**Hand-over after the visit: robotic lawn mower for large gardens**

The customer is a garden-machinery dealer chain. Its buyers have large, sloping gardens and no time to mow. They want a robotic mower that stays inside a buried boundary wire, mulches the grass and drives home to charge. Planned volume is 40,000 a year.

**Work**
- 280 mm cut; at least 450 m² an hour on straight runs.
- Cutting height at least 25 to 50 mm, set from a phone.
- Slopes of 45 %.
- Four hours on a charge at a mean draw of 65 W, from a 36 V pack.

**Limits**
- At most 800 x 600 x 330 mm, to fit the customer's shelters.
- At most 18 kg, as one person carries it.

**Surroundings**
- Outdoors all season: sun, rain, wet clippings, stones, roots. IP56, because owners hose it down.

**Safety**
- To the robotic mower standard, EN 50636-2-107. The blades must stop within 2 s of the stop control, of lifting or of tilting.
- It should notice obstacles ahead, and must sense and survive touching one at full speed.
- Owners change blades without tools.

**Existing dock (can't change)**
- A tongue 90 mm wide and 30 mm high enters the front of the mower, centred 126 mm above the ground.
- Its two sprung pads face outward and need contact surfaces 110 mm apart, centred 100 mm behind the mower's foremost point.
- It supplies 42 V at 4 A.

**Money**
- Factory cost under €600, for a shop price under €2,500.

**Maker**
- A garden-machinery plant with press shop, welding, paint line, machining, plastics and rubber moulding, and electronics assembly. Outside suppliers cast, forge, extrude, bend tube, cut foam, heat-treat and plate, and sell motors, bearings and battery packs.

The designer's answer:

**What the slope and the weight ask of the wheels**

I size the drive at the brief's limit of 18 kg. On 45 % (24.2°), with a rolling resistance of 0.1, the mower needs 177 N x (0.41 + 0.09) = 89 N. On a wheel of 122 mm radius that is 10.8 N·m, or 5.4 N·m for each of two wheels. Covering 450 m² an hour with a 280 mm cut takes 0.45 m/s; I choose 0.5 m/s, which is 39 rpm.

A 42 mm brushless planetary gearmotor, 150:1, gives 6 N·m at that speed. Four driven wheels would grip better, but the cost aim rules out two more gearmotors for torque that isn't lacking. A steered front axle needs an actuator and can't turn on the spot. So two rear wheels drive and steer by their difference in speed, and two castors trail in front.

**Where the heavy things go**

The gearmotors reach inward to 46 mm from the centreline, so the cutter's axis can't lie on the axle. It goes 125 mm ahead, between axle and castors. The 1.8 kg battery lies in the nose, 249 mm ahead of the axle. There it adds 1.8 x 9.81 x 249/328 = 13 N to the castors' load; behind the axle it would take load off them. The main board sits behind the axle.

**Holding a wheel on a plastic chassis**

Each drive slides into a socket moulded in the lower chassis and is held by four screws. This saves separate axle brackets. If one wheel takes all 177 N on a bump, it acts 45 mm outside the 6001 bearing in the flange's nose, which is 27 mm from the gearbox's own. The bearing sees 177 x 72/27 = 470 N, against a static rating of about 2.4 kN, and the 12 mm shaft 47 MPa, against about 100 MPa that even mild steel bears for good under a pressed-on bearing. Both are light.

The gearbox may pass 15 N·m in a jolt. On the shaft's two flats alone that would press about 40 MPa into a polypropylene wheel, which is too much. A die-cast aluminium hub with a 20 mm hexagon spreads it to about 5.5 MPa.

Each castor hangs on one bent steel rod of 7.94 mm, instead of a fork with a separate axle. The drives' rated push of 98 N at axle height, 71.5 mm under the lower bearing, bends it to 143 MPa. At their peak of 15 N·m each it is 246 N and 358 MPa. Hardened to class 8.8, which the parts list doesn't ask for yet, the rod yields at 640 MPa. The blow of a stone at full speed is still to be worked out, and may call for a thicker rod.

**Cutting among stones**

A rigid bar would hit a stone with the whole rotor behind it. Three small blades that swing on pins strike with about 2 J each and fold back. They are stainless steel, 45 x 19 x 0.8 mm, and ground along both sides because the disc reverses. At 2,400 rpm each pulls about 34 N on its pin.

The pins are held above by a carrier and below by a dished disc that runs 3 mm under the blades. The disc's keyholes turn 4° onto grooves in the pins, and the hub's hexagon then stops it turning back. One hand nut holds the unit, and is meant to let blades change without tools. A guard surrounds the blades, ends 5 mm below them, and opens into a comb at the front. The motor, 0.35 N·m, drives the disc directly; a belt would add a second shaft and its bearings.

**Raising the cutter without a brake**

The motor sits in a cup that slides on two 8 mm rods, moved by an M10 screw. The thread's lead angle is 3.0°, below the friction angle even at a friction of 0.1 (5.7°), so the height holds without power. A rack would need a brake. A small gearmotor at 220 rpm through 3:1 lifts at 1.8 mm/s, 40 mm in 22 s. The drive is rated at 250 N, against a head that weighs under 30 N.

The screw stands 16.4 mm off the rods' plane. With bushes 30 mm long the slide would jam only from a friction of 30/(2 x 16.4) = 0.9. One bush and one rod seat are slotted, so moulding errors in the rods' spacing don't bind it. A rubber bellows closes the gap between cup and chassis.

**Feeling a bump through a sealed wall**

Switches behind a bumper would miss lifting and need openings in the housing. Instead the whole shell floats on four ball-ended posts, 47 mm long, that tilt 12° and so give 9.8 mm each way. Rubber boots stand them upright again. The shell can also rise 5 mm before it carries the chassis. Magnets in the shell face Hall sensors inside the closed lid: a bump turns the field, a lift weakens it. Two ultrasonic sensors look ahead, and three coils sense the wire.

**Keeping water out**

The chassis is a tub and a lid with a 4 mm sponge cord in a 2.7 mm groove, drawn down by 14 screws. The bellows, shaft seals, O-rings, gaskets, grommets, keypad mat and a membrane vent close the rest, except round the cutter's shaft. The lamps sit outside the chassis, so I pot them.

**Materials and tools for 40,000 a year**

At this volume injection moulds repay themselves, and the cost aim favours few, large mouldings over a welded or folded chassis.
- Chassis, shell frame, cup and guard: PP-GF30. Smaller loaded pieces: PA6-GF30.
- Sunlit covers: ASA. Bumper, arches and drive wheels: PP, with TPE tyres as a second shot.
- Keys and panel: PC-ABS. Windows: PC. Sliding sockets and the lift gear: acetal.
- Contacts and blades are stamped, posts and blade pins headed, and the lift's screw, nut, rods and bushes turned.

The sunlit PP, PC and PC-ABS pieces need UV-stabilised grades, which are still to be named. The mouldings need draft, walls of about 3 to 3.5 mm with thinner ribs, and slides only where a hole, socket or groove faces sideways.

**Leads and stopping**

Two looms run along the chassis walls. The cutter's cable is looped so that it follows the 40 mm travel. The lid's leads meet on one board, and a single ribbon joins it to the main board, long enough to lay the lid beside the chassis. The stop key has two switches on two cores. Either one cuts the drives and shorts the motors without help from the controller.

Lift and tilt would be weaker than the key if they acted through that controller alone. So a second small controller on the main board reads an accelerometer beside it and the shell's Hall sensors, and trips the stop key's circuit by itself. For tilt I set its limit at 35°, 11° above the steepest slope.

**Building and opening it**

Coil boards and wheel drives go in first, then the cutter with its lift, battery, main board and castors. The lid is built aside, plugged in and closed, and the chassis can be leak-tested before posts, wheels and shell. The shell goes on open, so its four sockets can be screwed from above; hood and rear cover close it. The price is that a battery change means taking off the shell and undoing the lid's 14 screws.

**Check against the brief**

- Size: met, about 711 x 515 x 288 mm against 800 x 600 x 330. Mass: met, 16 kg against 18; the wheel brakes must fit in the 2 kg left.
- Cut: met, 280 mm. Height: range met, 20 to 60 mm against 25 to 50. Setting it by phone, through a radio board in the lid, is to be tested.
- Area: met, 0.5 x 0.28 x 3,600 = 504 m²/h against 450, on straight runs.
- Slope: torque met, 4.8 N·m needed at 16 kg against 6. Wet grip and castor contact hang on the centre of mass, which is still to be worked out, and are then to be tested.
- Four hours: met. Cells of 3.6 Ah would give 259 Wh / 65 W = 3.98 h when new, and less as the pack ages. So the pack has 5 Ah cells: 10 Ah x 36 V / 65 W = 5.5 h new, and 4.4 h at 80 % capacity, at a higher price. That is without the wheel brakes named below: at 80 %, four hours leave them 288 Wh / 4 h - 65 W = 7 W together, and their draw is still to be checked against it.
- IP56: to be tested. The widest gap between lid screws, 160 mm across the nose, is one place to watch, and gets a further screw if it leaks; the cutter's shaft, sealed only by the motor's bearings, is another, and needs a lip seal that isn't in the model yet.
- EN 50636-2-107: missed as long as a stopped mower can roll down a slope, for want of the wheel brakes named below. Blade stop in 2 s by key, lift and tilt, obstacle sensing and full-speed bumps: to be tested, as are mulching and homing along the wire.
- Blades without tools: missed as long as the hand nut holds a lock nut, which may turn stiffly by hand. New, it may drag by up to 6 N·m, too much for a knob under 50 mm wide, and it wears with each change; a lock made for hands and re-use must replace it. Dock: met, contact faces 110 mm apart, centred 126 mm up and 100 mm behind the nose, in a mouth of 116 x 57 mm for the 90 x 30 mm tongue.
- Cost: not costed; parts, brakes and labour are to be priced against €600, and the shop price against €2,500, before release. Two driven wheels, moulded drive sockets and a lift without a brake serve it.

One hazard and one trade-off remain. Shorted motors slow the mower but let it creep on a steep slope, and a failed lamp is replaced whole. The mower could roll into someone below, so standing still on a slope after a stop is missed. Each wheel motor needs a spring-applied brake, which closes when its power is cut and draws some while open. At 18 kg on 45 % it has to hold at least 177 N x 0.41 x 0.122 m / 2 / 150 = 0.03 N·m at the motor. Whether it fits the 20 mm between each motor and the middle coil board, where the motor's cable also rises, is still to be checked.

The model that follows has neither these brakes nor the new blade lock yet. Both hold up its release.

design.py (build123d, millimetres) builds the pieces and their assembly, and ends with product, the parts list, where each made piece names the folder of its shop programs. Its other words: bodies: what moves as one, the first standing still; joins: how the copies of a body hold; joints: a tree, each at 0 in the pose drawn; stops: copies that meet at the end of a range; loops: pins that close a linkage; couples: gears, screws, belts and cables; rolls: how it runs on the floor; springs: their two ends; cables: drawn only; order: each copy with the way it comes from, and how far; show: about six seconds of the product at work; along: threaded on before the wire is fixed; yearly: how many are made in a year; spec: the ratings, loads, sizes and flows of such a product; drives: what moves each axis; tools: tool points with their payload. Part 1 of 4:

FILE: design.py
"""Robotic lawn mower, 280 mm cut: a sealed chassis on two drive wheels and two castors, under a floating shell.

The nose points to -x, the left side to -y; the origin lies on the floor under the middle of the rear axle.
"""

import math
from functools import cache

from build123d import *


# ---------------------------------------------------------------- sizes: common
WALL, THICK_WALL = 3, 3.5      # covers; chassis
GAP = 0.5                      # seam between two covers
DRAFT = 1                      # degrees, where nothing else is said
COVE, RIB_COVE = 1.5, 0.8      # inside radii of the mouldings: between two walls; at ribs and thin walls
BOARD = 1.6
# Thread-forming screws: diameter, pilot, depth of the pilot, boss, clearance hole.
BIG, SMALL = (4.2, 3.4, 12, 9, 4.8), (2.9, 2.3, 9, 6.4, 3.3)

# ---------------------------------------------------------------- sizes: shell
# Plans are half outlines from nose to tail: x, y and how far the corner is blended (None: one bow from corner to corner).
HOOD_PLAN = [(-485, 0, None), (-468, 112, 22), (-292, 217, 42), (-130, 235, 95), (190, 196, 10), (230, 0, None)]
BRIM_Z = 220                   # height at which HOOD_PLAN holds
SIDE_LEAN, NOSE_LEAN = 5, 2
# Roof, across x: height of the crown, y and z of the crease, fall of the facet outside the crease.
ROOF = [(-500, 221, 106, 217, 0.42), (-440, 233, 123, 228, 0.42), (-380, 245, 139, 238, 0.41), (-320, 256, 152, 247, 0.37),
        (-260, 266, 163, 254, 0.42), (-200, 274, 172, 260, 0.46), (-140, 281, 180, 266, 0.45), (-80, 286, 187, 272, 0.37),
        (-20, 288, 190, 276, 0.28), (40, 284, 186, 273, 0.30), (100, 274, 177, 262, 0.33), (160, 255, 166, 242, 0.34), (220, 228, 160, 214, 0.34)]
CREASE_BLEND, SHOULDER_R = 8, 3.5
# Tail of the rear cover, by height: x of the middle, x and y of the corner.
TAIL = [(100, 207, 174, 218), (213, 202, 167, 208), (295, 164, 116, 186)]
SEAM_X = -23                   # between hood and rear cover
WING_FOOT = 118                # lower edge of the hood's wings and of the front band
DECK_Z, DECK_X = 204, -333     # the front band's deck: its top and its rear edge
# Light guide, from the side: its lower and its upper edge.
GUIDE_LOW = [(-520, DECK_Z, 0), (-302, DECK_Z, 30), (-233, WING_FOOT, 0)]
GUIDE_TOP = [(-520, 217, 0), (-298, 220, 14), (-217, WING_FOOT, 0)]
BAND_INSET = 5                 # front band behind the hood's brim
LENS_TOP, LENS_FOOT = 19, 9    # half widths of the lens between the two light guides
SONAR_X, SONAR_Y, SONAR_Z, SONAR_TOE, SONAR_D, SONAR_GRIP, SONAR_SEAT = -469.4, 77, 187, 7.4, 16, 15.4, 20
BADGE_X, BADGE_D, BADGE_T = -360, 112, 1.4
HOOD_SCREW, HOOD_SEAT = (-312, 151), 238
HOOD_BOSS, HOOD_BOSS_Z = (-75, 171), 254
COVER_SCREW, COVER_SEAT, COVER_FOOT = (95, 162), 240, 168
PANEL_OPENING, COLLAR_Z = [(-60, 153, 0), (90, 101, 16), (132, 0, None)], 261
BUMPER_PLAN = [(-519, 0, None), (-496, 143, 30), (-365, 230, 95), (-153, 257, 0)]
BUMPER_FOOT, RAIL_TOP, LEDGE_Z, LEDGE_RISE = 56, 168, 124, 7
RAMP_SKEW, RAMP_FROM, RAMP_TO = 0.27, 27, 120                 # the bumper's top falls between these values of y + skew * x
RAIL_SETBACK, FOOT_RISE = 3, 6                                # at the nose: upper rail behind the lower one, and rise of the foot
RECESS_TOP, RECESS_LIP, RECESS_SLOPE, RECESS_RISE = 151, 78, 0.25, 0.19
STRUT_TOP, STRUT_KNEE, STRUT_TOE = (-491, 135, 151), (-457, 143, 93), (-404, 203, 97)
PILLAR_PLAN = [(-492, 0, None), (-486, 114, 36), (-420, 179, 0)]
MOUTH_Y, MOUTH_Z = 58, (91, 148)
TRIM_END, TRIM_T = -228, 2.5
NOSE_SCREW, HEEL_SCREW, TRIM_SCREW = (-455, 40), (-174, 238), (-374, 186)
HEEL_Z = BUMPER_FOOT + 5.6
GUIDE_SCREWS, LENS_SCREW = [(-460, 58), (-361, 160)], (-465, 0)
# Wheel arch, from the side (x, z): the opening, the outer edge of its lip, and the flare where it has passed under the covers.
ARCH_OPEN = [(-143, 45), (-140, 122), (-122, 184), (-72, 235), (-2, 253), (68, 238), (120, 190), (137, 124), (140, 45)]
ARCH_LIP = [(-153, 45), (-150, 124), (-131, 190), (-78, 244), (-2, 263), (74, 247), (131, 195), (150, 126), (153, 45)]
ARCH_FLARE = [(-181, 45), (-177, 130), (-152, 200), (-86, 250), (-2, 265), (82, 246), (149, 201), (176, 132), (180, 45)]
ARCH_Y, ARCH_TOE, ARCH_INNER_Y = 251.5, 2.6, 193
SKIRT_FOOT, SKIRT_CORNER = 70, 20
# Rear skirt, by height: x of the middle, x and y of the corner. The step is the ledge under the label field.
SKIRT = [(60, 215, 181, 212), (160, 210, 176, 208), (167, 196, 165, 200), (207, 193, 162, 198)]
SKIRT_PAD = (150, 190, 146)    # raised field on the skirt: half widths at top and foot, height of its top
NOTCH_Z, NOTCH_Y = 203, 176    # the rear cover's cut-out over the label field
# Shell frame and its four ball-ended posts
FRAME_PLAN = [(-290, 110, 8), (-398, 82, 8), (-416, 104, 8), (-300, 182, 30), (-250, 190, 60), (126, 190, 10), (126, 152, 6), (-250, 152, 12)]
FRAME_TOP, FRAME_FOOT = DECK_Z - WALL, 190
DECK_SCREWS, ARCH_SCREWS = [(-398, 100), (-347, 132)], [(-45, 181), (25, 181)]
POSTS, POST_L, POST_D, POST_THREAD, HEAD_D, FOOT_D, BALL_FLAT = [(-255, 171), (68, 171)], 47, 7, 6, 12, 16, 7
POST_TILT, SHELL_LIFT = 12, 5                                 # the shell floats 10 each way, and rises before it carries the chassis
CAP_T, CAP_SCREW, CHIMNEY_TOP, BOOT_TOP, CLAMP_Z, SHELF_T = 4.5, 19, 14, 27, 5.2, 4.5
SOCKET_TOP, SOCKET_SEAT, SOCKET_FOOT, SOCKET_STEM, SOCKET_GUIDE = 8.5, 16.2, -6.3, 9, 15      # heights from the centre of the head
FRONT_MAGNET, FRONT_MAGNET_Z, REAR_MAGNET, REAR_MAGNET_Z, MAGNET = (-262, 104), 192, (122, 100), 243, (12, 4, 3)

# ---------------------------------------------------------------- sizes: wheels and castors
AXLE_Z = 122                   # radius over the lugs
TRACK, TYRE_W, TYRE_R, CROWN_R, RIM_R, LUGS = 460, 36, 114, 116, 106, 20
WEB_Z = 9                      # outer face of the wheel's web, from the tyre's middle
RING_R, RING_BORE, PETALS = 100.5, 95, 5
CAP_CROWN = [(0, 22.6), (24, 22.4), (24.6, 21.9), (63, 21), (93.8, 18)]
PETAL, PETAL_FLOOR = [(5, 19), (21, 50), (22, 68), (13, 88)], [(2, 27), (15, 52), (16, 66), (8.5, 81)]      # half outlines: across, radius
HUB_FLATS, HUB_FLANGE, HUB_L, HUB_PRESS = 20, 4, 24.3, 0.03
# Wheel drive: 42 mm planetary gearmotor, 6001 bearing and 12 x 22 x 7 seal in a square flange
FLANGE_Y, FLANGE_W, FLANGE_T, FLANGE_PITCH, SOCKET_D = 166, 76, 4.5, 60, 54
GEARBOX_D, GEARBOX_L, DRIVE_L, ADAPTER_D, ADAPTER_PCD, GEAR_RATIO = 42, 58, 120, 50, 42, 150
SHAFT_D, SHAFT_FLATS, FLATS_FROM, FLATS_TO, SHAFT_THREAD, SHAFT_L = 12, 10, 34, 61.5, 8, 77
BEARING_AT, SEAL_AT, NOSE_L = 15, 24.6, 32                    # the bearing lies close behind the wheel, 27 from the gearbox's own
SEAL_BORE, SEAL_PRESS = 22, 0.25                              # DIN 3760: the bore has the seal's nominal size, and the seal is sold that much larger
CASTOR_X, CASTOR_Y, CASTOR_R, CASTOR_W, TRAIL, DIMPLE_R, GROOVES = -358, 99, 46, 54, 30, 24, 16
# Castor stem, in 608 bearings
ROD_D, ROD_BEND, STEM_TOP, STEM_KNEE, STEM_SIDE, AXLE_TIP, STEM_THREAD = 8, 13, 162.5, 99, 45, 18, 13
STEM_D = 7.94                                                 # 5/16 inch wire, which still slides through the bearings' bores of 8 when it is plated
CARRIER_Z, SPACER_L, COLLAR_L, COLLAR_BORE, SEAT_608 = 117.5, 20, 5, 8.1, 21.9
CARRIER_PLAN = [(-303, 74, 10), (-345, 124, 14), (-402, 124, 10), (-402, 98, 10), (-372, 74, 10), (-338, 62, 10)]
CARRIER_SCREWS = [(-320.5, 38), (-390, 112)]

# ---------------------------------------------------------------- sizes: chassis
CHASSIS = (-295, 144, 135)     # front, rear and half width at the rim
FLOOR_Z, RIM_Z, RIM_W, CORD_D, CORD_GROOVE = 94, 168, 8, 4, 2.7
FLOOR_TOP = FLOOR_Z + THICK_WALL
RIM_SCREWS = [(-307, 80), (-205, 147), (-125, 147), (-52, 147), (47, 147), (110, 147), (156, 55)]
NOSE_PLAN = [(-436, 84, 12), (-392, 132, 25), (-280, 141, 0)]
CHEEK_Y, CONTACT_X, CONTACT_Z = 55.8, -410, 112
CONTACT_L, CONTACT_H, CONTACT_FOOT, CONTACT_T, CONTACT_R, CONTACT_HOLE = 46, 28, 11, 0.8, 1.6, (15, 5.4)
NOSE_GROMMET_Y, NOSE_GROMMET_Z, SHELL_SOCKET = 92, 135, (-233, -104)
ROOFS = [(-215, 184), (-45, 253.5), (170, 236)]               # upper chassis: each roof's rear end and height
VENT, COMBS_X, LOOM_Y, LOOM_Z, LID_COMBS_X, LID_LOOM_Z = (-70, 90), (-165, -90), 122, 140, (-175, -100), 216.5
# The pack lies in the nose, so that the castors stay down on a slope of 45 %: front, rear, half width, height
BATTERY, BATTERY_SCREW, BATTERY_PLUG, HOLDER_Z = (-287, -211, 85, 66), (-232, 91.5), (-58, 38), 167

# ---------------------------------------------------------------- sizes: cutter, drawn at its highest
CUT_X, CUT_D, CUT_HIGH, CUT_LOW = -125, 280, 60, 20
DISC_R, DISC_Z, DISC_HUB_Z, PIVOT_R, BLADES = 114, 54, 72, 104, 3
GUARD_R, COMB_R, COMB_TEETH, COMB_PITCH, GUARD_FOOT = 149, 166, 7, 19, 55
GUARD_SPRUE, CUP_SPRUE = (-56, 0), (0, 15)      # on the guard's middle rib, clear of cup and bellows; under the cup, over a notch in the guard
# Blades, pins, motor cup and lift
BLADE_W, BLADE_T, BLADE_HEEL, BLADE_BEVEL, PIN_D, PIN_L, PIN_HEAD = 19, 0.8, 9, 20, 5, 15.8, (8, 1.6)
PIN_SEAT_Z, PIN_NECK, LOCK_TURN = 71, (3.2, 11.05, 13.65), 4  # neck: diameter, and its ends under the head; the disc turns so many degrees to lock on the necks
MOTOR_D, MOTOR_L, MOTOR_Z, MOTOR_PCD = 63, 85, 95, 44
CUP_R, CUP_TOP = 37, 224
WEB_SPREAD, TIE_R = 30, 60                                    # webs of the bushes: degrees round the cup to each side; radius of the ribs that tie them to the nut
DOME_R, DOME_Z, DOME_BOSS_Z = 72.5, 143, 152
LIFT_R, LEG_R, LEG_ANGLES, LEG_FOOT, CLAMP_R = 56, 62, (0, 180), 156, 62
BRIDGE_Z, LIFT_PITCH, LIFT_D, ROD_KNURL, HOME_MAGNET_Z = 227, 1.5, 10, 10, 218.5
BUSH_HOLE, NUT_HOLE, PRESS = 12, 15, 0.08                     # reamed in the cup's arms; oversize of what is pressed in
BUSH_D, BUSH_BORE, BUSH_L, BUSH_FLANGE, BUSH_GROOVE = BUSH_HOLE + PRESS, 8.04, 30, (14, 1.5), (11.5, 2, 1.1)      # groove for a circlip DIN 471 12: diameter, height, width
ROD_ANGLES, BUSH_SLOT, ROD_PLAY = (135, 45), 9, 0.5           # the rods flank the lift screw, whose pull lies 16 off their plane
BEARING_WASHER = (9, 3.2, 0.8)      # two of them keep the lift screw's bearing in the bridge
MODULE, PINION_TEETH, GEAR_TEETH, GEAR_Z, GEAR_W = 1, 18, 54, 238.5, 5.5
NUT_Z, NUT_L, NUT_D, NUT_FLANGE = 205, 16, NUT_HOLE + PRESS, (20, 3)
SCREW_FOOT, SCREW_TOP, CROSS_PIN_Z = 144, 249, 245.5
CUT_AT = (CUT_X, 0)
RODS = [(CUT_X + LIFT_R * math.cos(math.radians(a)), LIFT_R * math.sin(math.radians(a))) for a in ROD_ANGLES]
LIFT_AT, LIFT_MOTOR_AT, HOME_AT = (CUT_X, LIFT_R), (CUT_X, LIFT_R + MODULE * (PINION_TEETH + GEAR_TEETH) / 2), (CUT_X, -52)

# ---------------------------------------------------------------- sizes: control panel and boards
PANEL_PLAN, PANEL_TOP = [(-41, 146, 6), (100, 112, 20), (124, 45, 120)], 257
PANEL_WALL = [(-37, 123, 8), (58, 119, 14), (95, 80, 14)]
PANEL_SCREWS = [(-26, 105), (72, 70)]
KEY_X, KEY_PITCH, KEY_W, BIG_KEY_Y, KEY_TOP, KEY_TRAVEL = 26, 32, 24, 82, 263, 1.5
BIG_KEY = [(-14, -27, 4), (22, -27, 4), (22, 17, 4), (-14, 28, 4)]
KEY_STEMS = {"stop": [(-3, -10), (11, 12)], "small": [(0, 0)], "info": [(4, 0)]}      # the stop key has a switch for each of two channels
STRIP_X, STRIP_L, STRIP_W = -3, 228, 4
SPEAKER_AT, RAIN_AT = (74, 0), (65, 38)
# Boards: length along x, width along y, and holes; then each socket's place on its board
MAIN_BOARD = (120, 204, [(-50, -96), (-54, 0), (-50, 96), (54, -96), (54, 0), (54, 96)])
KEY_BOARD = (72, 228, [(-31.5, -60), (-31.5, 60), (27.5, -25), (27.5, 25)])
LID_BOARD = (56, 72, [(x, y) for x in (-23, 23) for y in (-31, 31)])
MATRIX_BOARD = (128, 106, [(x, y) for x in (-59, 59) for y in (-46.5, 46.5)])
LIGHT_BOARD = (28, 150, [(0, -70), (0, 70)])
CHEEK_BOARD = (110, 14, [(-49, 0), (49, 0)])
RADIO_BOARD = (44, 120, [(x, y) for x in (-17, 17) for y in (-40, 43)])
COIL_BOARD = (30, 52, [(0, -21), (0, 21)])
HALL_BOARD = (40, 22, [(-15, 0), (15, 6)])
MAIN_SOCKETS = {"cutter": (-48, -72), "left motor": (-48, -38), "battery": (-48, -14), "charge": (-48, 14), "right motor": (-48, 38), "lift motor": (-48, 72),
                "left coil": (51, -41), "home": (51, -27), "middle coil": (51, -14), "right coil": (51, 41), "lid": (30, 46)}
LID_SOCKETS = {"main": (0, -29), "front left hall": (-23, 17), "front right hall": (-23, 4), "matrix": (-23, -9), "light": (-11, 31), "keys": (7, 31),
               "rear left hall": (23, 17), "rear right hall": (23, 4), "radio": (23, -9)}
SOCKETS = {"hall board": (16, -4.5), "coil board": (9, 7), "key board": (-14, 0), "loudspeaker": (31.5, -12), "rain sensor": (31.5, 38), "matrix board": (-42, -46),
           "light board": (10, 0), "sonar": (10, 40), "cheek": (10, 58), "cheek board": (0, -3), "radio board": (-17, 0)}
MAIN_AT, KEY_AT, LID_AT, MATRIX_AT, LIGHT_AT, RADIO_AT = (77, 0, 150), (17.5, 0, 241.5), (20, -86, 219), (-140, 0, 256.5), (-432, 0, 210.5), (108, 0, 225)
CHEEK_AT, CHEEK_TURN = (-392.5, 122, 211), 31
COIL_AT, COIL_Z, HALL_GAP, HOME_Z = (-236, 113), 107, 20.5, 237
MATRIX_CELLS, MATRIX_PITCH, MATRIX_GAP, MATRIX_WALL = (11, 7), 11, 2.6, 1.5      # the gap lets the hood float over the display
# Lamp housings: room over the board, screw ears, and the leads (place on the board, way out, diameter)
LAMP_WALL, POTTING, LEAD_Z = 1.6, 5.2, -2.6
LIGHT_LAMP = (LIGHT_BOARD, 7.5, [(21, -22), (21, 22)],
              [(SOCKETS["light board"], (1, 0), 4), *[((x, s * y), (1, 0), 2.5) for x, y in (SOCKETS["sonar"], SOCKETS["cheek"]) for s in (-1, 1)]])
CHEEK_LAMP = (CHEEK_BOARD, 2, [(-62, 0), (62, 0)], [(SOCKETS["cheek board"], (0, -1), 2.5)])


# ---------------------------------------------------------------- modelling aids
def tan(degrees):
    return math.tan(math.radians(degrees))


def polar(r, degrees, centre=(0, 0)):
    return centre[0] + r * math.cos(math.radians(degrees)), centre[1] + r * math.sin(math.radians(degrees))


def both(*points):
    """The points (x, y) with their twins on the other side."""
    return [(x, side * y) for x, y in points for side in (-1, 1)]


def ease(value, start, end):
    """0 before start, 1 after end, and a smooth step between."""
    t = min(max((value - start) / (end - start), 0), 1)
    return t * t * (3 - 2 * t)


def whole(half):
    """A symmetric outline from its half on +y."""
    return list(half) + [(p[0], -p[1], *p[2:]) for p in half[::-1] if p[1]]


def inset(corners, d):
    """The polygon with each side moved inward by d."""
    p = [Vector(c[0], c[1]) for c in corners]
    turn = math.copysign(1, sum(a.cross(b).Z for a, b in zip(p, p[1:] + p[:1])))
    normals = [Vector(0, 0, turn).cross((b - a).normalized()) for a, b in zip(p, p[1:] + p[:1])]
    moved = [q + (n + m) * (d / (1 + n.dot(m))) for q, n, m in zip(p, normals[-1:] + normals, normals)]
    return [(q.X, q.Y, *c[2:]) for q, c in zip(moved, corners)]


def blended(corners, at=Plane.XY):
    """A closed outline through corners (u, v, blend), each eased by a parabola that starts 'blend' before it."""
    p, n = [at.from_local_coords((c[0], c[1], 0)) for c in corners], len(corners)
    blend = [c[2] if len(c) > 2 else 0 for c in corners]

    def end(i, j):
        return end(j, i) if blend[i] is None else p[i] + (p[j] - p[i]).normalized() * blend[i]

    edges = []
    for i in range(n):
        j = (i + 1) % n
        if blend[i] != 0:
            edges.append(Edge.make_bezier(end(i, (i - 1) % n), p[i], end(i, j)))
        if None not in (blend[i], blend[j]):
            edges.append(Edge.make_line(end(i, j), end(j, i)))
    return Wire(edges)


def outline(corners, z=0, d=0):
    """A closed outline at height z through corners (x, y, radius), moved inward by d; the radii follow."""
    p, n = [Vector(c[0], c[1], z) for c in inset(corners, d)], len(corners)
    turn, ends = math.copysign(1, sum(a.cross(b).Z for a, b in zip(p, p[1:] + p[:1]))), []
    for i, c in enumerate(corners):
        a, b = (p[i - 1] - p[i]).normalized(), (p[(i + 1) % n] - p[i]).normalized()
        r = max(c[2] - d * math.copysign(1, b.cross(a).Z * turn), 0.3) if len(c) > 2 and c[2] else 0
        half = math.acos(max(a.dot(b), -1)) / 2
        middle = p[i] + (a + b).normalized() * (r / math.sin(half) - r) if r else None
        ends.append((p[i] + a * (r / math.tan(half)), middle, p[i] + b * (r / math.tan(half)), r))
    edges = []
    for e, following in zip(ends, ends[1:] + ends[:1]):
        if e[3]:
            edges.append(Edge.make_three_point_arc(*e[:3]))
        edges.append(Edge.make_line(e[2], following[0]))
    return Wire(edges)


def level(z):
    return Plane.XY.offset(z)


def prism(corners, z0, z1, d=0):
    return Solid.extrude(Face(outline(corners, z0, d)), (0, 0, z1 - z0))


def stack(*wires):
    return Solid.make_loft(list(wires), ruled=True)


def rect(x0, x1, y0, y1, r=0):
    return [(x0, y0, r), (x1, y0, r), (x1, y1, r), (x0, y1, r)]


def hexagon(flats, r=0):
    return [(*polar(flats / math.sqrt(3), 60 * k), r) for k in range(6)]


def pad(corners, root, tip, d=0, draft=DRAFT):
    """A drafted prism that has the outline (moved inward by d) at height root, and narrows toward height tip."""
    return stack(outline(corners, root, d), outline(corners, tip, d + abs(tip - root) * tan(draft)))


def block(x0, x1, y0, y1, z0, z1):
    return Solid.make_box(x1 - x0, y1 - y0, z1 - z0, Plane((x0, y0, z0)))


def peg(at, d, root, tip, draft=DRAFT):
    """A drafted round boss or core pin at (x, y): d across at height root, narrowing toward height tip."""
    base, h = Plane((*at, root), z_dir=(0, 0, math.copysign(1, tip - root))), abs(tip - root)
    return Solid.make_cone(d / 2, d / 2 - h * tan(draft), h, base) if draft else Solid.make_cylinder(d / 2, h, base)


def bore(at, d, z0, z1):
    return peg(at, d, z0, z1, 0)


def rib(a, b, root, tip, t=2, draft=0.6):
    """A drafted rib from a to b, t thick at height root."""
    across = Vector(b[1] - a[1], a[0] - b[0]).normalized() * (t / 2)
    return pad([(p[0] + s * across.X, p[1] + s * across.Y) for p, s in ((a, 1), (b, 1), (b, -1), (a, -1))], root, tip, draft=draft)


def turned(profile, at=(0, 0)):
    """A solid of revolution about an upright axis at (x, y), from its section (r, z, corner radius)."""
    return Solid.revolve(Face(Plane.XZ * outline(profile)), 360, Axis.Z).moved(Location((*at, 0)))


def across(corners, reach=300):
    """A prism along y, through the whole mower, of an outline (x, z, blend)."""
    return Solid.extrude(Face(blended(corners, Plane.XZ.offset(reach))), (0, 2 * reach, 0))


def round_across(corners, d=0, reach=300):
    """The same with round corners (x, z, radius), moved inward by d."""
    return Solid.extrude(Face(Plane.XZ.offset(reach) * outline(corners, 0, d)), (0, 2 * reach, 0))


def lengthwise(corners, x0, x1):
    """A prism along x of an outline (y, z, blend)."""
    return Solid.extrude(Face(blended(corners, Plane.YZ.offset(x0))), (x1 - x0, 0, 0))


def twins(*shapes):
    """The shapes with their mirror images on the other side."""
    return [s for shape in shapes for s in (shape, shape.mirror(Plane.XZ))]


def around(shape, count, start=0):
    return [shape.rotate(Axis.Z, start + 360 * k / count) for k in range(count)]


def boss(at, root, tip, screw=BIG, draft=0.7):
    """A drafted boss for a thread-forming screw."""
    return peg(at, screw[3] + 2 * abs(tip - root) * tan(draft), root, tip, draft)


def pilot(at, mouth, way, screw=BIG):
    """The pilot hole of that screw with its lead-in, from the height of its mouth up (way 1) or down (-1)."""
    r, depth = screw[1] / 2, screw[2]
    return turned([(0, mouth), (r + 0.4, mouth), (r, mouth + way * 0.5), (r, mouth + way * depth), (0, mouth + way * depth)], at)


def deep_pilot(at, mouth, floor, screw=BIG):
    """A pilot that runs down so far that its pin needs draft."""
    r = screw[1] / 2 + 0.05
    return turned([(0, mouth), (r + 0.35, mouth), (r, mouth - 0.5), (r - (mouth - 0.5 - floor) * tan(0.6), floor), (0, floor)], at)


def cored(at, back, mouth, screw=BIG):
    """The pilot of a tall boss, and the core that hollows the boss from its back."""
    way = math.copysign(1, back - mouth)
    end = mouth + way * (screw[2] + 2)
    return [pilot(at, mouth, way, screw), peg(at, screw[3] * 0.55 + 2 * abs(back - end) * tan(0.6), back, end, 0.6)]


def seat(at, d, mouth, floor, lead=0.5):
    """A plain seat for a bearing, bush, rod or seal, with a lead-in at its mouth."""
    way = math.copysign(1, floor - mouth)
    return turned([(0, mouth), (d / 2 + lead * 0.6, mouth), (d / 2, mouth + way * lead), (d / 2, floor), (0, floor)], at)


def ring(outside, inside, z0, z1, edge=0.3):
    """A plain ring with its outer edges broken."""
    r, R = inside / 2, outside / 2
    return turned([(r, z0), (R - edge, z0), (R, z0 + edge), (R, z1 - edge), (R - edge, z1), (r, z1)])


def moved_by(at, points):
    return [(at[0] + x, at[1] + y) for x, y in points]


def placed(place, points):
    """Where the points (x, y) of a placed piece lie, seen from above."""
    return [tuple((place * Location((*at, 0))).position)[:2] for at in points]


def oblong(a, b, d):
    """The corners of a slot from a to b, d wide, with nearly full ends."""
    way = (Vector(b) - Vector(a)).normalized() * (d / 2)
    return [(p[0] + s * way.X - t * way.Y, p[1] + s * way.Y + t * way.X, d / 2 - 0.1) for p, s, t in ((a, -1, -1), (b, 1, -1), (b, 1, 1), (a, -1, 1))]


def square(pitch):
    return [(x * pitch / 2, y * pitch / 2) for x, y in ((1, 1), (-1, 1), (-1, -1), (1, -1))]


def circle_of(r, count, start=0, centre=(0, 0)):
    return [polar(r, start + 360 * k / count, centre) for k in range(count)]


def flats(d, width, z0, z1):
    """A shaft's or bore's section with two flats."""
    return bore((0, 0), d, z0, z1) & block(-d, d, -width / 2, width / 2, z0, z1)


def inside_corners(part, low=-math.inf, high=math.inf):
    """The edges, between two heights, at which two faces meet in a sharp inside corner."""
    first, corners = {}, ShapeList()
    for face in part.faces():
        for edge in face.edges():
            other = first.setdefault(edge, face)
            if other is not face and low - 0.01 < (at := edge @ 0.5).Z < high + 0.01 and face.normal_at(at).cross(edge % 0.5).dot(other.normal_at(at)) > 0.5:
                corners.append(edge)
    return corners


def corners_at(part, z):
    return inside_corners(part, z, z)


CUT, KEEP = Mode.SUBTRACT, Mode.INTERSECT


# ---------------------------------------------------------------- skin: the bodies that the covers are cut from
@cache
def roof(d=0):
    """All that lies under the roof's surface, d further in."""
    wires = []
    for x, crown, y, z, fall in ROOF:
        eave = z - fall * (270 - y)
        section = [(-270, 90, 0), (270, 90, 0), (270, eave, 0), (y, z, CREASE_BLEND), (0, 2 * crown - z - 1, None), (-y, z, CREASE_BLEND), (-270, eave, 0)]
        wires.append(blended(inset(section, d), Plane.YZ.offset(x)))
    return Solid.make_loft(wires)


def hood_plan(z, d=0):
    """The hood's outline at height z: its walls lean in toward the top."""
    widest = max(y for _, y, _ in HOOD_PLAN)
    half = [(x - (BRIM_Z - z) * tan(NOSE_LEAN) * (x < 0), y * (1 + (BRIM_Z - z) * tan(SIDE_LEAN) / widest), b) for x, y, b in HOOD_PLAN]
    return blended(inset(whole(half), d), level(z))


@cache
def flanks(d=0):
    return stack(hood_plan(108, d), hood_plan(300, d))


def tail_plan(row, d, front, splay):
    z, middle, x, y = row
    return blended(inset(whole([(front, y + splay * (x - front), 0), (x, y, 26), (middle, 0, None)]), d), level(z))


@cache
def canopy(d=0):
    """The outer form of hood and rear cover together, or with d their inside."""
    with BuildPart() as body:
        add(flanks(d))
        add(roof(d), mode=KEEP)
        if not d:
            shoulder = [e for e in body.edges() if e.bounding_box().min.Z > 180 and e.center().X < 160 and flanks().shell().distance_to(e @ 0.5) < 0.01]
            fillet(shoulder, SHOULDER_R)
        add(stack(*[tail_plan(row, d, -520, 0.6) for row in TAIL]), mode=KEEP)
    return body.part


def arch_wire(points, y, lean, toe=0, d=0):
    """An arch's line, d further in, in an upright plane that passes y under the axle, leans inward, and toes in toward the rear."""
    place = lambda x, z: Vector(x, y - z * tan(lean) - x * tan(toe), z)
    spots = [place(x, z) for x, z in inset(points, d)[1:-1]]
    feet = [place(x + d * math.copysign(1, -x), z) for x, z in (points[0], points[-1])]
    ways = [(spots[0] - feet[0]).normalized(), (feet[1] - spots[-1]).normalized()]
    bow = Edge.make_spline(spots, [w * 70 for w in ways], parameters=list(range(len(spots))), scale=False)
    return Wire([Edge.make_line(feet[0], spots[0]), bow, Edge.make_line(spots[-1], feet[1]), Edge.make_line(feet[1], feet[0])])


@cache
def arch(d=0):
    """The outer form of the wheel arch on +y, or with d its inside."""
    return stack(arch_wire(ARCH_LIP, ARCH_Y - d, DRAFT, ARCH_TOE, d), arch_wire(ARCH_FLARE, ARCH_INNER_Y + d, -DRAFT, 0, d))


@cache
def skirt(d=0):
    """The outer form of the rear skirt with its raised field, or with d its inside."""
    rows = [(z + d * shift, *rest) for (z, *rest), shift in zip(SKIRT, (-1, -0.6, -0.6, 1))]
    top, foot, z = SKIRT_PAD
    low, middle, x, y = SKIRT[0]
    field = [(low - d, middle + 1.7, x + 1.7, y), (z - 8 - d / 2, middle + 0.5, x + 0.5, y - 1), (z + 4 - d / 2, middle - 6, x - 6, y - 6)]
    with BuildPart() as raised:
        add(stack(*[tail_plan(row, d, 140, 0) for row in field]))
        add(stack(*[blended([(-foot - w, 50), (foot + w, 50), (top + w - 6, z + 10), (-top - w + 6, z + 10)], Plane.YZ.offset(at)) for at, w in ((165, 8 - d), (220, -22 - d))]), mode=KEEP)
    with BuildPart() as body:
        add(stack(*[tail_plan(row, d, 132 - 3 * d - (SKIRT[-1][0] - row[0]) * tan(15), 0.04) for row in rows]))      # its front leans, for the mould's shut-off
        add(raised.part)
    return body.part


def under(line, lift=0):
    """All that lies below and ahead of one of the light guide's edges."""
    (x0, z0, _), (x1, z1, blend), (x2, z2, _) = line
    low = x2 + (x2 - x1) * (z2 - 90) / (z1 - z2)
    return across(inset([(x0, 90, 0), (x0, z0, 0), (x1, z1, blend), (low, 90, 0)], -lift))


def below(z):
    return block(-600, 300, -300, 300, 0, z)


def ledge_height(p):
    """The bumper's top: the upper rail, a ramp down each cheek, and the ledge that rises toward the arch."""
    t = (abs(p.Y) + RAMP_SKEW * p.X - RAMP_FROM) / (RAMP_TO - RAMP_FROM)
    soft = lambda v, r: (v + math.hypot(v, r)) / 2
    return RAIL_TOP - (RAIL_TOP - LEDGE_Z) * (soft(t, 0.08) - soft(t - 1, 0.08)) + LEDGE_RISE * soft((p.X + 345) / 192, 0.08)


@cache
def bumper_stations(count=49):
    """Even steps along the bumper, from its left end round the nose: the place, the way inward, how far the foot tucks in,
    how far the wall leans by its top, and the width and height of the ledge."""
    path = Wire([e for e in blended(whole(BUMPER_PLAN)).edges() if e.center().X < BUMPER_PLAN[-1][0] - 1])
    stations = []
    for k in range(count):
        p, t = path @ (k / (count - 1)), path % (k / (count - 1))
        inward = Vector(t.Y, -t.X) * math.copysign(1, (Vector(-300, 0) - p).dot(Vector(t.Y, -t.X)))
        nose = 1 - ease(abs(p.Y), 110, 230)
        width = 8 + 4 * nose + 5 * ease(p.X, -350, -230)
        stations.append((p, inward, 3 + 6 * nose, RAIL_SETBACK * nose, width, ledge_height(p + inward * (RAIL_SETBACK * nose + width))))
    return sorted(stations, key=lambda s: s[0].Y)


def bumper_wall():
    wires = []
    for p, inward, tuck, lean, width, top in bumper_stations():
        foot = BUMPER_FOOT + FOOT_RISE * (1 - ease(p.X, -540, -400))
        section = [(tuck, foot, 0), (0, foot + 7, 4), (lean, top - 6, 4), (lean + width, top, 0), (lean + width, top - 3, 0),
                   (lean + WALL, top - 8.5, 0), (WALL, foot + 8.5, 0), (tuck + 2.4, foot + 1.8, 0)]
        wires.append(blended(section, Plane(p, x_dir=inward, z_dir=inward.cross(Vector(0, 0, 1)))))
    return Solid.make_loft(wires)


def through(spots):
    return Wire([Edge.make_spline(spots, parameters=list(range(len(spots)))), Edge.make_line(spots[-1], spots[0])])


def inside_bumper():
    """All that lies behind the middle of the bumper's wall."""
    line = lambda z: through([p + inward * (WALL / 2 + lean * (z - BUMPER_FOOT - 7) / (top - BUMPER_FOOT - 13)) + Vector(0, 0, z) for p, inward, _, lean, _, top in bumper_stations()])
    return stack(line(72), line(157))


def nose_recess(d=0):
    """The hollow between the bumper's rails, d larger: the bay before the pillars, and the scoop that leaves a strut on each side."""
    top, knee, toe = map(Vector, (STRUT_TOP, STRUT_KNEE, STRUT_TOE))
    bay = inset(whole([(RECESS_TOP, top.Y), (60, top.Y + (knee.Y - top.Y) * (top.Z - 60) / (top.Z - knee.Z))]), -d)
    way = (toe - top).cross(knee - top).normalized()
    with BuildPart() as scoop:
        add(Solid.extrude(Face.make_rect(400, 400, Plane(knee - way * d, z_dir=way)), way * 90))
        add(block(-545, -380, 116 - d, 260, 60, RECESS_TOP - 2 + d), mode=KEEP)
    floor = whole([(x, y, b and b * 0.6) for x, y, b in BUMPER_PLAN[:3] + [(-280, 243, 0)]])
    rising = lambda s: Plane((0, 0, RECESS_LIP + 510 * RECESS_RISE + s * RECESS_SLOPE - d), x_dir=(1, 0, RECESS_RISE), z_dir=(-RECESS_RISE, 0, 1))
    stretch = math.hypot(1, RECESS_RISE)
    with BuildPart() as hollow:
        add(stack(*[blended([(y, z) for z, y in inset(bay, (x + 500) * tan(1.5))], Plane.YZ.offset(x)) for x in (-540, -430)]))
        add(Solid.extrude(Face(blended(inset(whole(PILLAR_PLAN), d), level(50))), (0, 0, 120)), mode=CUT)
        add(twins(scoop.part))
        add(stack(*[blended([(x * stretch, y, b) for x, y, b in inset(floor, s)], rising(z)) for s, z in ((-80, -250), (-75, -75), (55, 55))]), mode=CUT)
    return hollow.part


def ramp(drop=0):
    """All that lies under the trim's surface on +y."""
    k = math.hypot(1, RAMP_SKEW)
    sideways = Plane((0, 0, 0), x_dir=(RAMP_SKEW, 1, 0), z_dir=(1, -RAMP_SKEW, 0))
    section = [(-200, 100), (-200, RAIL_TOP + GAP), (RAMP_FROM / k, RAIL_TOP + GAP, 14), (RAMP_TO / k, LEDGE_Z + 2, 14), (260, LEDGE_Z + 2), (260, 100)]
    return Solid.extrude(Face(blended(inset(section, drop), sideways.offset(-700))), sideways.z_dir * 700)


# ---------------------------------------------------------------- shell
def make_hood():
    ribs = [*[rib((-400, y), (-40, y), 285, 222, 2.6, 0.5) for y in (-108, 108)], rib((-285, -150), (-285, 150), 270, 235, 2.1, 0.5)]
    with BuildPart() as inside:      # ribs and bosses
        add(ribs)
        add(roof(WALL + 6), mode=CUT)
        add([peg(at, 18, 256, HOOD_SEAT) for at in both(HOOD_SCREW)] + [boss(at, 280, HOOD_BOSS_Z) for at in both(HOOD_BOSS)])
        add(rib((SEAM_X - 2.5, -138), (SEAM_X - 2.5, 138), 290, 266, 2.4))
        add(roof(WALL - 0.7), mode=KEEP)
    with BuildPart() as hood:
        add(canopy())
        add(canopy(WALL), mode=CUT)
        fillet(inside_corners(hood.part), COVE)      # under the shoulders
        add([under(GUIDE_TOP, 0.3), below(WING_FOOT), block(SEAM_X - GAP / 2, 300, -300, 300, 0, 320), *twins(arch(-GAP))], mode=CUT)
        add(inside.part)
        fillet([e for e in inside_corners(hood.part, 230) if e.length > 240], RIB_COVE)      # roots of the long ribs
        add(bore((BADGE_X, 0), BADGE_D + 1.2, 220, 280) - roof(BADGE_T), mode=CUT)
        add(block(BADGE_X - BADGE_D / 2 - 22, BADGE_X - BADGE_D / 2 + 2, -0.9, 0.9, 220, 260) - roof(0.8), mode=CUT)      # tick ahead of the badge
        long, wide = (size / 2 + 14 for size in MATRIX_BOARD[:2])      # half the wall over the display, which shines through
        add(pad(rect(MATRIX_AT[0] - long, MATRIX_AT[0] + long, -wide, wide, 10), 266, 290, draft=3) & roof(WALL / 2), mode=CUT)
        for at in both(HOOD_SCREW):
            add([peg(at, 13, 256, HOOD_SEAT + WALL, 3), bore(at, BIG[4], HOOD_SEAT - 1, HOOD_SEAT + 5)], mode=CUT)
        add([pilot(at, HOOD_BOSS_Z, 1, (*BIG[:2], 17.5)) for at in both(HOOD_BOSS)], mode=CUT)
    return hood.part


def make_badge():
    with BuildPart() as badge:
        add(bore((BADGE_X, 0), BADGE_D, 220, 280))
        add(roof(), mode=KEEP)
        add(roof(BADGE_T - 0.04), mode=CUT)
    return badge.part


def panel_opening(d=0):
    """The funnel round the control panel, d larger."""
    return stack(*[blended(inset(whole(PANEL_OPENING), -d - (z - COLLAR_Z) * tan(30)), level(z)) for z in (COLLAR_Z - (not d), 295)])


def make_rear_cover():
    magnet_top = REAR_MAGNET_Z + MAGNET[2]
    with BuildPart() as inside:
        add([panel_opening(WALL), *[peg(at, 19.5, 275, COVER_SEAT) for at in both(COVER_SCREW)]])
        add([boss(at, 270, magnet_top, SMALL) for at in both(REAR_MAGNET)])
        add(roof(WALL / 2), mode=KEEP)
    with BuildPart() as cover:
        add(canopy())
        add(canopy(WALL), mode=CUT)
        fillet(inside_corners(cover.part), COVE)      # under the shoulders
        add(inside.part)
        add([block(-600, SEAM_X + GAP / 2, -300, 300, 0, 320), below(COVER_FOOT), *twins(arch(-GAP)), panel_opening()], mode=CUT)
        fillet([e for e in inside_corners(cover.part) if e.length > 20], COVE)      # round the funnel, the screws' wells and the bosses
        add(lengthwise([(-203, 160), (203, 160), (NOTCH_Y, NOTCH_Z, 8), (-NOTCH_Y, NOTCH_Z, 8)], 140, 240), mode=CUT)
        for at in both(COVER_SCREW):
            add([peg(at, 13.5, 275, COVER_SEAT + WALL), bore(at, BIG[4], COVER_SEAT - 1, COVER_SEAT + 5)], mode=CUT)
        add([pilot(at, magnet_top, 1, SMALL) for at in both(REAR_MAGNET)], mode=CUT)
    return cover.part


def make_rear_skirt():
    """Both wheel arches and the rear skirt, in one moulding."""
    x0, x1 = ARCH_SCREWS[0][0] - 14, ARCH_SCREWS[1][0] + 14
    opening = stack(arch_wire(ARCH_OPEN, ARCH_Y + 9, DRAFT, ARCH_TOE, -1), arch_wire(ARCH_OPEN, ARCH_Y - 5, DRAFT, ARCH_TOE, 0.5))
    well = stack(arch_wire(ARCH_FLARE, ARCH_INNER_Y - 2, -DRAFT, 0, WALL + 3.5), arch_wire(ARCH_FLARE, ARCH_INNER_Y + 4, -DRAFT, 0, WALL + 5)) & below(FRAME_TOP)
    heel, corner = (HEEL_SCREW[0] + 14.2, HEEL_SCREW[1]), ARCH_OPEN[-1][0] - 1.5
    foot = [(-300, 0), (300, 0), (300, SKIRT_FOOT), (corner, SKIRT_FOOT, SKIRT_CORNER), (corner - 1, SKIRT_FOOT + SKIRT_CORNER + 2), (0, SKIRT_FOOT), (0, BUMPER_FOOT), (-300, BUMPER_FOOT)]
    with BuildPart() as part:
        add([*twins(arch()), skirt()])
        add([*twins(arch(WALL)), skirt(WALL)], mode=CUT)
        add([*twins(opening, well), across(foot)], mode=CUT)
        # Shelves on the shell frame, and bosses for the bumper's heels
        add(twins(pad(rect(HEEL_SCREW[0], heel[0] + 6, heel[1] - 4, heel[1] + 4), BUMPER_FOOT - 1, HEEL_Z, draft=15)), mode=CUT)
        add(twins(prism(rect(x0, x1, 173, ARCH_INNER_Y + 5), FRAME_TOP, FRAME_TOP + SHELF_T), peg(HEEL_SCREW, 9.6, HEEL_Z, HEEL_Z + 15), rib(HEEL_SCREW, heel, HEEL_Z, HEEL_Z + 14, 3)))
        add([bore(at, BIG[4], FRAME_TOP - 1, FRAME_TOP + SHELF_T + 1) for at in both(*ARCH_SCREWS)] + [pilot(at, HEEL_Z, 1) for at in both(HEEL_SCREW)], mode=CUT)
    return part.part


def along_x(y0, y1, z0, z1, x0, x1, at, sides=0.5):
    """A bar along x that is drafted for a pull that way, its sides by so many degrees; it has its sizes at x = at."""
    s = lambda x, draft=0.5: (x - at) * tan(draft)
    return stack(*[blended(rect(y0 + s(x, sides), y1 - s(x, sides), z0 + s(x), z1 - s(x)), Plane.YZ.offset(x)) for x in (x0, x1)])


@cache
def bumper_blank():
    (low, high), (hx, hy) = MOUTH_Z, HEEL_SCREW
    heel = along_x(hy - 7, 270, HEEL_Z - WALL, HEEL_Z, -340, hx + 7, hx) & Solid.extrude(Face(blended(inset(whole(BUMPER_PLAN), 3.1), level(50))), (0, 0, 20))
    with BuildPart() as lining:
        add(nose_recess(WALL))
        add(inside_bumper(), mode=KEEP)
    with BuildPart() as bumper:
        add(bumper_wall())
        add(lining.part)
        add(along_x(-MOUTH_Y - WALL, MOUTH_Y + WALL, low - 2.5, high + WALL, -488, -478, NOSE_SCREW[0]))
        add(along_x(-MOUTH_Y + 6, MOUTH_Y - 6, high - 1, high + WALL, -482, NOSE_SCREW[0] + 8, NOSE_SCREW[0], sides=5))
        add([nose_recess(), *twins(arch(-GAP))], mode=CUT)
        add(along_x(-MOUTH_Y, MOUTH_Y, low, high, -500, -440, NOSE_SCREW[0]), mode=CUT)
        add(twins(heel))      # shelves that are screwed under the wheel arches
    return bumper.part


def bumper_pins():
    return [bore(at, BIG[4], 0, MOUTH_Z[1] + 5) for at in both(NOSE_SCREW)] + [bore(at, BIG[4], 0, HEEL_Z + 0.5) for at in both(HEEL_SCREW)]


def make_bumper():
    with BuildPart() as bumper:
        add(bumper_blank())
        add(bumper_pins(), mode=CUT)
    return bumper.part


def make_trim():
    edge = lambda z, d: through([p + inward * (lean + width + d) + Vector(0, 0, z) for p, inward, _, lean, width, _ in bumper_stations()])
    with BuildPart() as half:
        add(ramp())
        add(ramp(TRIM_T), mode=CUT)
        add(boss(TRIM_SCREW, 150, WING_FOOT + WALL) & ramp(TRIM_T / 2))
        add(pilot(TRIM_SCREW, WING_FOOT + WALL, 1, (*BIG[:2], 15)), mode=CUT)
        add(block(-600, TRIM_END, 0, 300, 110, 200), mode=KEEP)
    with BuildPart() as trim:
        add(twins(half.part))
        add(stack(edge(110, 0.3), edge(180, 1)), mode=KEEP)
        add(flanks(BAND_INSET - 0.3), mode=CUT)
    return trim.part


LIGHT_SCREWS, CHEEK_SCREWS = moved_by(LIGHT_AT, LIGHT_LAMP[2]), both(*[polar(x, CHEEK_TURN, CHEEK_AT) for x, _ in CHEEK_LAMP[2]])
LIGHT_TOP, CHEEK_TOP = LIGHT_AT[2] + BOARD + LIGHT_LAMP[1], CHEEK_AT[2] + BOARD + CHEEK_LAMP[1]

@cache
def band_blank():
    x, y = TRIM_SCREW
    with BuildPart() as lugs:      # under the trim
        add(prism([(x - 9, y + 1, 4), (x + 3, y + 9, 4), (x + 20, y - 14), (x + 4, y - 24)], WING_FOOT, WING_FOOT + WALL))
        add(rib((-477, 84), (-462, 84), WING_FOOT, RAIL_TOP + GAP - TRIM_T, 3))
        add(flanks(BAND_INSET + WALL / 2), mode=CUT)
    with BuildPart() as band:
        add(flanks(BAND_INSET))
        add(under(GUIDE_LOW), mode=KEEP)
        add(flanks(BAND_INSET + WALL) - block(-600, DECK_X, -300, 300, DECK_Z - WALL, 320), mode=CUT)
        add([below(WING_FOOT), lengthwise([(-67, 100), (67, 100), (65, MOUTH_Z[1] + 5), (-65, MOUTH_Z[1] + 5)], -500, -440)], mode=CUT)
        fillet(corners_at(band.part, DECK_Z - WALL), RIB_COVE)
        # Deck with the bosses of bumper and lamps, a window, and screw holes
        lamps = [(at, z) for spots, z in ((LIGHT_SCREWS, LIGHT_TOP), (CHEEK_SCREWS, CHEEK_TOP)) for at in spots]
        add([*twins(lugs.part), *[boss(at, DECK_Z - 1, MOUTH_Z[1] + WALL) for at in both(NOSE_SCREW)], *[boss(at, DECK_Z - 1, z, SMALL) for at, z in lamps]])
        add([hole for at in both(NOSE_SCREW) for hole in cored(at, DECK_Z + 1, MOUTH_Z[1] + WALL)] + [deep_pilot(at, z, DECK_Z - 0.5, SMALL) for at, z in lamps], mode=CUT)
        add(prism(rect(-405, DECK_X - 18, -62, 62, 12), DECK_Z - 4, DECK_Z + 1), mode=CUT)
        add([bore(at, BIG[4], DECK_Z - 4, DECK_Z + 1) for at in both(*DECK_SCREWS)] + [bore(at, BIG[4], WING_FOOT - 1, WING_FOOT + 4) for at in both(TRIM_SCREW)], mode=CUT)
        add([bore(at, SMALL[4], DECK_Z - 4, DECK_Z + 1) for at in [*both(*GUIDE_SCREWS), LENS_SCREW]], mode=CUT)
    return band.part


def band_pins():
    return [Solid.make_cylinder(SONAR_SEAT / 2, 100, Plane((SONAR_X + 6, y, SONAR_Z), z_dir=(-1, 0, 0))) for y in (-SONAR_Y, SONAR_Y)]


def make_front_band():
    with BuildPart() as band:
        add(band_blank())
        add(band_pins(), mode=CUT)
    return band.part


@cache
def light_band():
    """Light guides and lens before they are parted."""
    screws = [*both(*GUIDE_SCREWS), LENS_SCREW]
    with BuildPart() as band:
        add(flanks(BAND_INSET - 1))
        add(under(GUIDE_TOP), mode=KEEP)
        add(flanks(BAND_INSET + 2) & under(GUIDE_TOP, -2.5), mode=CUT)
        add([flanks(BAND_INSET + 14), under(GUIDE_LOW, 0.1), below(WING_FOOT + 9)], mode=CUT)
        fillet(inside_corners(band.part), RIB_COVE)
        add([boss(at, 216.5 + (at[0] > -400) * 1.3, DECK_Z, SMALL) for at in screws])
        add([pilot(at, DECK_Z, 1, SMALL) for at in screws], mode=CUT)
    return band.part


def lens_wedge(d):
    slope = (LENS_TOP - LENS_FOOT) / (GUIDE_TOP[0][1] - DECK_Z)
    return lengthwise([(s * (LENS_FOOT + d + slope * h), DECK_Z + h) for s, h in ((-1, -4), (1, -4), (1, 20), (-1, 20))], -500, -440)


def make_right_light_guide():
    with BuildPart() as guide:
        add(light_band())
        add([lens_wedge(GAP), block(-600, 0, -300, 0, 0, 300)], mode=CUT)
    return guide.part


def make_left_light_guide():
    with BuildPart() as guide:
        add(make_right_light_guide().mirror(Plane.XZ))
    return guide.part


def lens_blank():
    with BuildPart() as lens:
        add(light_band())
        add(lens_wedge(-GAP), mode=KEEP)
    return lens.part


def lens_flutes():
    """Two shallow grooves that run together toward the foot of the lens."""
    top = GUIDE_TOP[0][1]
    flute = lambda x, w: blended([(3 - w, DECK_Z + 1.5), (3 + w, DECK_Z + 1.5), (10 + w, top - 1), (10 - w, top - 1)], Plane.YZ.offset(x))
    face = light_band().bounding_box().min.X
    return twins(stack(flute(face - 45, 2.5), flute(face + 0.9, 0.5)))


def make_lens():
    with BuildPart() as lens:
        add(lens_blank())
        add(lens_flutes(), mode=CUT)
    return lens.part


def lamp_housing(lamp):
    """Clear box over a lamp board, which lies on two pegs and is potted from below; z = 0 is the board's underside."""
    (long, wide, holes), room, ears, leads = lamp
    plan, top, rim = rect(-long / 2, long / 2, -wide / 2, wide / 2, 2), BOARD + room, -POTTING - 0.3
    with BuildPart() as box:
        add(pad(plan, top + LAMP_WALL, rim, -LAMP_WALL - 0.7, 0.6))
        for x, y in ears:
            add(pad(oblong((math.copysign(long / 2 - 2, x), y), (x, y), 8), top + LAMP_WALL, top, draft=3))
        add(pad(plan, rim - 1, top, -0.45, 0.6), mode=CUT)
        add([part for at in holes for part in (peg(at, 4.6, top + 0.5, BOARD), peg(at, SMALL[4] - 0.5, BOARD, 0.1))])
        fillet(corners_at(box.part, top), RIB_COVE)
        add([peg(at, SMALL[4], top + LAMP_WALL + 1, top - 1, 0) for at in ears], mode=CUT)
        add([rib(at, (at[0] + 9 * way[0], at[1] + 9 * way[1]), rim - 1, LEAD_Z + d / 2 + 0.1, d + 0.3) for at, way, d in leads], mode=CUT)
    return box.part


def potting(lamp):
    """The resin that is poured on a lamp board's back, round its leads."""
    (long, wide, _), _, _, leads = lamp
    plan = rect(-long / 2, long / 2, -wide / 2, wide / 2, 2)
    with BuildPart() as resin:
        add(pad(plan, -POTTING, 0, -0.45 + 1.3 * tan(0.6), 0.6))
        add([Solid.make_cylinder(d / 2, 9, Plane((at[0] - way[0], at[1] - way[1], LEAD_Z), z_dir=(*way, 0))) for at, way, d in leads], mode=CUT)
    return resin.part


def make_light_housing():
    return lamp_housing(LIGHT_LAMP)


def make_cheek_housing():
    return lamp_housing(CHEEK_LAMP)


def make_shell_frame():
    plan, plate = whole(FRAME_PLAN), FRAME_TOP - WALL
    socket_top, guide_top, magnet_top = RIM_Z + POST_L + SOCKET_TOP, RIM_Z + POST_L + SOCKET_GUIDE, FRONT_MAGNET_Z + MAGNET[2]
    with BuildPart() as frame:
        add(pad(plan, FRAME_FOOT, FRAME_TOP))
        add(pad(plan, FRAME_FOOT - 1, plate, WALL), mode=CUT)
        fillet(corners_at(frame.part, plate), COVE)
        add([rib((x, s * 153.5), (x, s * 188.5), plate + 1, FRAME_FOOT + 1, 2.2) for x in (-205, -160, -115, -10, 105) for s in (-1, 1)])
        add([rib((-288.5, y), (-251.5, y), plate + 1, FRAME_FOOT + 1, 2.2) for y in (-80, -28, 28, 80)])
        fillet(inside_corners(frame.part), RIB_COVE)
        # Webs that carry the nose's load back past the front posts
        add(twins(rib((-394, 97), (-252, 153.5), plate + 1, FRAME_FOOT + 0.5, 2.6), *[rib(a, b, plate + 1, socket_top - 1, 2.8) for a, b in (((DECK_X + 4, 127), POSTS[0]), (POSTS[0], HOOD_BOSS))]))
        fillet([e for e in corners_at(frame.part, plate) if e.length > 100], RIB_COVE)
        add([boss(at, plate + 1, FRAME_TOP - 14) for at in both(*DECK_SCREWS, *ARCH_SCREWS)])
        add([boss(at, plate + 1, z) for spot, z in ((HOOD_SCREW, HOOD_SEAT), (COVER_SCREW, COVER_SEAT)) for at in both(spot)])
        add([peg(at, 18.5, plate + 1, HOOD_BOSS_Z) for at in both(HOOD_BOSS)] + [peg(at, SOCKET_SEAT + 2 * WALL, plate + 1, socket_top + WALL) for at in both(*POSTS)])
        add([peg(at, SOCKET_STEM + 5.6, socket_top + 1, guide_top) for at in both(*POSTS)])
        add([part for at in both(FRONT_MAGNET) for part in (peg(at, 15.6, plate + 1, magnet_top - 1.5), boss(at, plate + 1, magnet_top + 11, SMALL))])
        fillet(corners_at(frame.part, FRAME_TOP), COVE)
        add([pilot(at, FRAME_TOP, -1) for at in both(*DECK_SCREWS, *ARCH_SCREWS)], mode=CUT)
        add([hole for spot, z in ((HOOD_SCREW, HOOD_SEAT), (COVER_SCREW, COVER_SEAT)) for at in both(spot) for hole in cored(at, plate - 0.5, z)], mode=CUT)
        add([hole for at in both(HOOD_BOSS) for hole in (peg(at, 12.5, plate - 0.5, HOOD_BOSS_Z - WALL), bore(at, BIG[4], HOOD_BOSS_Z - 4, HOOD_BOSS_Z + 1))], mode=CUT)
        for x, y in both(*POSTS):      # the flat in each bore shuts the ball into its socket
            flat = pad(rect(x + HEAD_D / 2 + 0.1, x + 12, y - 9, y + 9), socket_top + 1, RIM_Z + POST_L - SHELL_LIFT - 2, draft=0.5)
            add([peg((x, y), SOCKET_SEAT, plate - 0.5, socket_top, 0.6) - flat, seat((x, y), SOCKET_STEM + 0.3, socket_top, guide_top + 1, 1.5)], mode=CUT)
        add([hole for at in both(FRONT_MAGNET) for hole in (seat(at, MAGNET[0] + 0.3, magnet_top - 1.5, magnet_top), pilot(at, magnet_top, 1, SMALL))], mode=CUT)
    return frame.part


def make_sensor_sleeve():
    """Rubber sleeve that holds an ultrasonic sensor in the front band, drawn unsqueezed; z = 0 is the band's face."""
    r, R = SONAR_GRIP / 2, SONAR_SEAT / 2 + 0.15
    with BuildPart() as sleeve:
        add(turned([(r, -10), (R - 0.6, -10), (R + 0.8, -WALL - 1.2), (R + 0.8, -WALL - 0.2), (R, -WALL - 0.2), (R, 0), (R + 1.5, 0), (R + 1.3, 1), (r, 1)]))
    return sleeve.part


def make_ultrasonic_sensor():
    with BuildPart() as sensor:
        add(turned([(0, 0.6), (SONAR_D / 2 - 0.8, 0.6), (SONAR_D / 2, 0), (SONAR_D / 2, -12), (4, -12), (4, -15), (0, -15)]))
    return sensor.part


def make_post():
    """Ball stud; the origin is the centre of the ball that is screwed against its shoulder."""
    r = POST_THREAD / 2
    with BuildPart() as post:
        with Locations((0, 0, POST_L)):
            Sphere(HEAD_D / 2)
        add(turned([(0, -2), (r - 0.6, -2), (r, -1.4), (r, BALL_FLAT), (POST_D / 2, BALL_FLAT), (POST_D / 2, POST_L), (0, POST_L)]))
    return post.part


def make_post_ball():
    with BuildPart() as ball:
        Sphere(FOOT_D / 2)
        add([bore((0, 0), POST_THREAD, -4, FOOT_D), bore((0, 0), POST_THREAD + 0.2, BALL_FLAT - 1.2, FOOT_D), bore((0, 0), FOOT_D, BALL_FLAT, FOOT_D)], mode=CUT)
    return ball.part


def make_post_cap():
    """Holds the post's lower ball in its seat; the chimney stops the post's tilt."""
    with BuildPart() as cap:
        add(pad([(-CAP_SCREW - 6.5, -4, 5), (0, -15, 13), (CAP_SCREW + 6.5, -4, 5), (CAP_SCREW + 6.5, 4, 5), (0, 15, 13), (-CAP_SCREW - 6.5, 4, 5)], 0, CAP_T))
        add(turned([(0, 1), (11.2, 1), (11.1, 10.6), (9.6, 12.4), (9.5, CHIMNEY_TOP), (0, CHIMNEY_TOP)]))
        Sphere(FOOT_D / 2 + 0.15, mode=CUT)
        add(peg((0, 0), 13.7, 2, CHIMNEY_TOP + 1, 0.6), mode=CUT)
        add([bore((x, 0), BIG[4], -1, CAP_T + 1) for x in (-CAP_SCREW, CAP_SCREW)], mode=CUT)
    return cap.part


def make_post_boot():
    """Seals the ball joint, and springs the post back upright; drawn unsqueezed."""
    r = POST_D / 2 - 0.3
    with BuildPart() as boot:
        add(turned([(10.9, CAP_T), (13.6, CAP_T), (13.5, 11), (13, CHIMNEY_TOP + 1.5), (r + 2.8, BOOT_TOP - 3), (r + 2.6, BOOT_TOP), (r, BOOT_TOP), (r, BOOT_TOP - 4), (10.3, CHIMNEY_TOP + 0.4), (10.8, 10.6)]))
    return boot.part


def make_boot_clamp():      # one-ear clamp, closed
    with BuildPart() as clamp:
        add([bore((0, 0), 27.6, 0, 5), prism(rect(13, 16.8, -2.5, 2.5, 1), 0, 5)])
        add([bore((0, 0), 26.6, -1, 6), prism(rect(14.2, 16.3, -2, 2, 0.5), -1, 6)], mode=CUT)
    return clamp.part


def post_socket_hollow():
    """The rooms of head and neck, which are open toward +x, where the post comes in."""
    r, neck, foot = HEAD_D / 2 + 0.1, POST_D / 2 + 1.1, SOCKET_FOOT - 1
    section = lambda x, d: blended([(-neck - d, -3), (neck + d, -3), (neck + d, -4), (neck + 0.9 + d, foot), (-neck - 0.9 - d, foot), (-neck - d, -4)], Plane.YZ.offset(x))
    rooms = [turned([(0, -3), (neck, -3), (neck, -4), (neck + 0.9, foot), (0, foot)]), Solid.make_cone(r + 0.02, r + 0.9, 50, Plane.YZ), stack(section(0, 0.02), section(50, 0.9))]
    return Solid.make_sphere(r).fuse(*rooms).clean()


def post_socket_blank():
    top, d = SOCKET_GUIDE + SHELL_LIFT, SOCKET_SEAT - 0.55
    with BuildPart() as socket:
        add(peg((0, 0), d, SOCKET_FOOT, SOCKET_TOP, 0.6))
        add(pad(rect(HEAD_D / 2 - 0.25, 12, -9, 9), SOCKET_TOP + 1, SOCKET_FOOT - 1, draft=0.5), mode=CUT)
        add(turned([(0, SOCKET_TOP), (SOCKET_STEM / 2, SOCKET_TOP), (SOCKET_STEM / 2 - 0.1, top - 0.6), (SOCKET_STEM / 2 - 0.6, top), (0, top)]))
        add(deep_pilot((0, 0), top, top - BIG[2] - 0.6), mode=CUT)
    return socket.part


def make_post_socket():
    """Plunger round the post's head, which is its origin. The frame rests on it, and rises on it as far as the washer on its stem, by which it then carries the chassis."""
    with BuildPart() as socket:
        add(post_socket_blank())
        add(post_socket_hollow(), mode=CUT)
    return socket.part


# ---------------------------------------------------------------- chassis
CHASSIS_PLAN = [(CHASSIS[0], -CHASSIS[2], 35), (CHASSIS[1], -CHASSIS[2], 25), (CHASSIS[1], CHASSIS[2], 25), (CHASSIS[0], CHASSIS[2], 35)]
CORD_LINE = -2.2      # middle of the seal's groove, outside the wall
SOCKET_BACK, SPRUE_AT = CHASSIS[2] - 2.5, (45, 0)
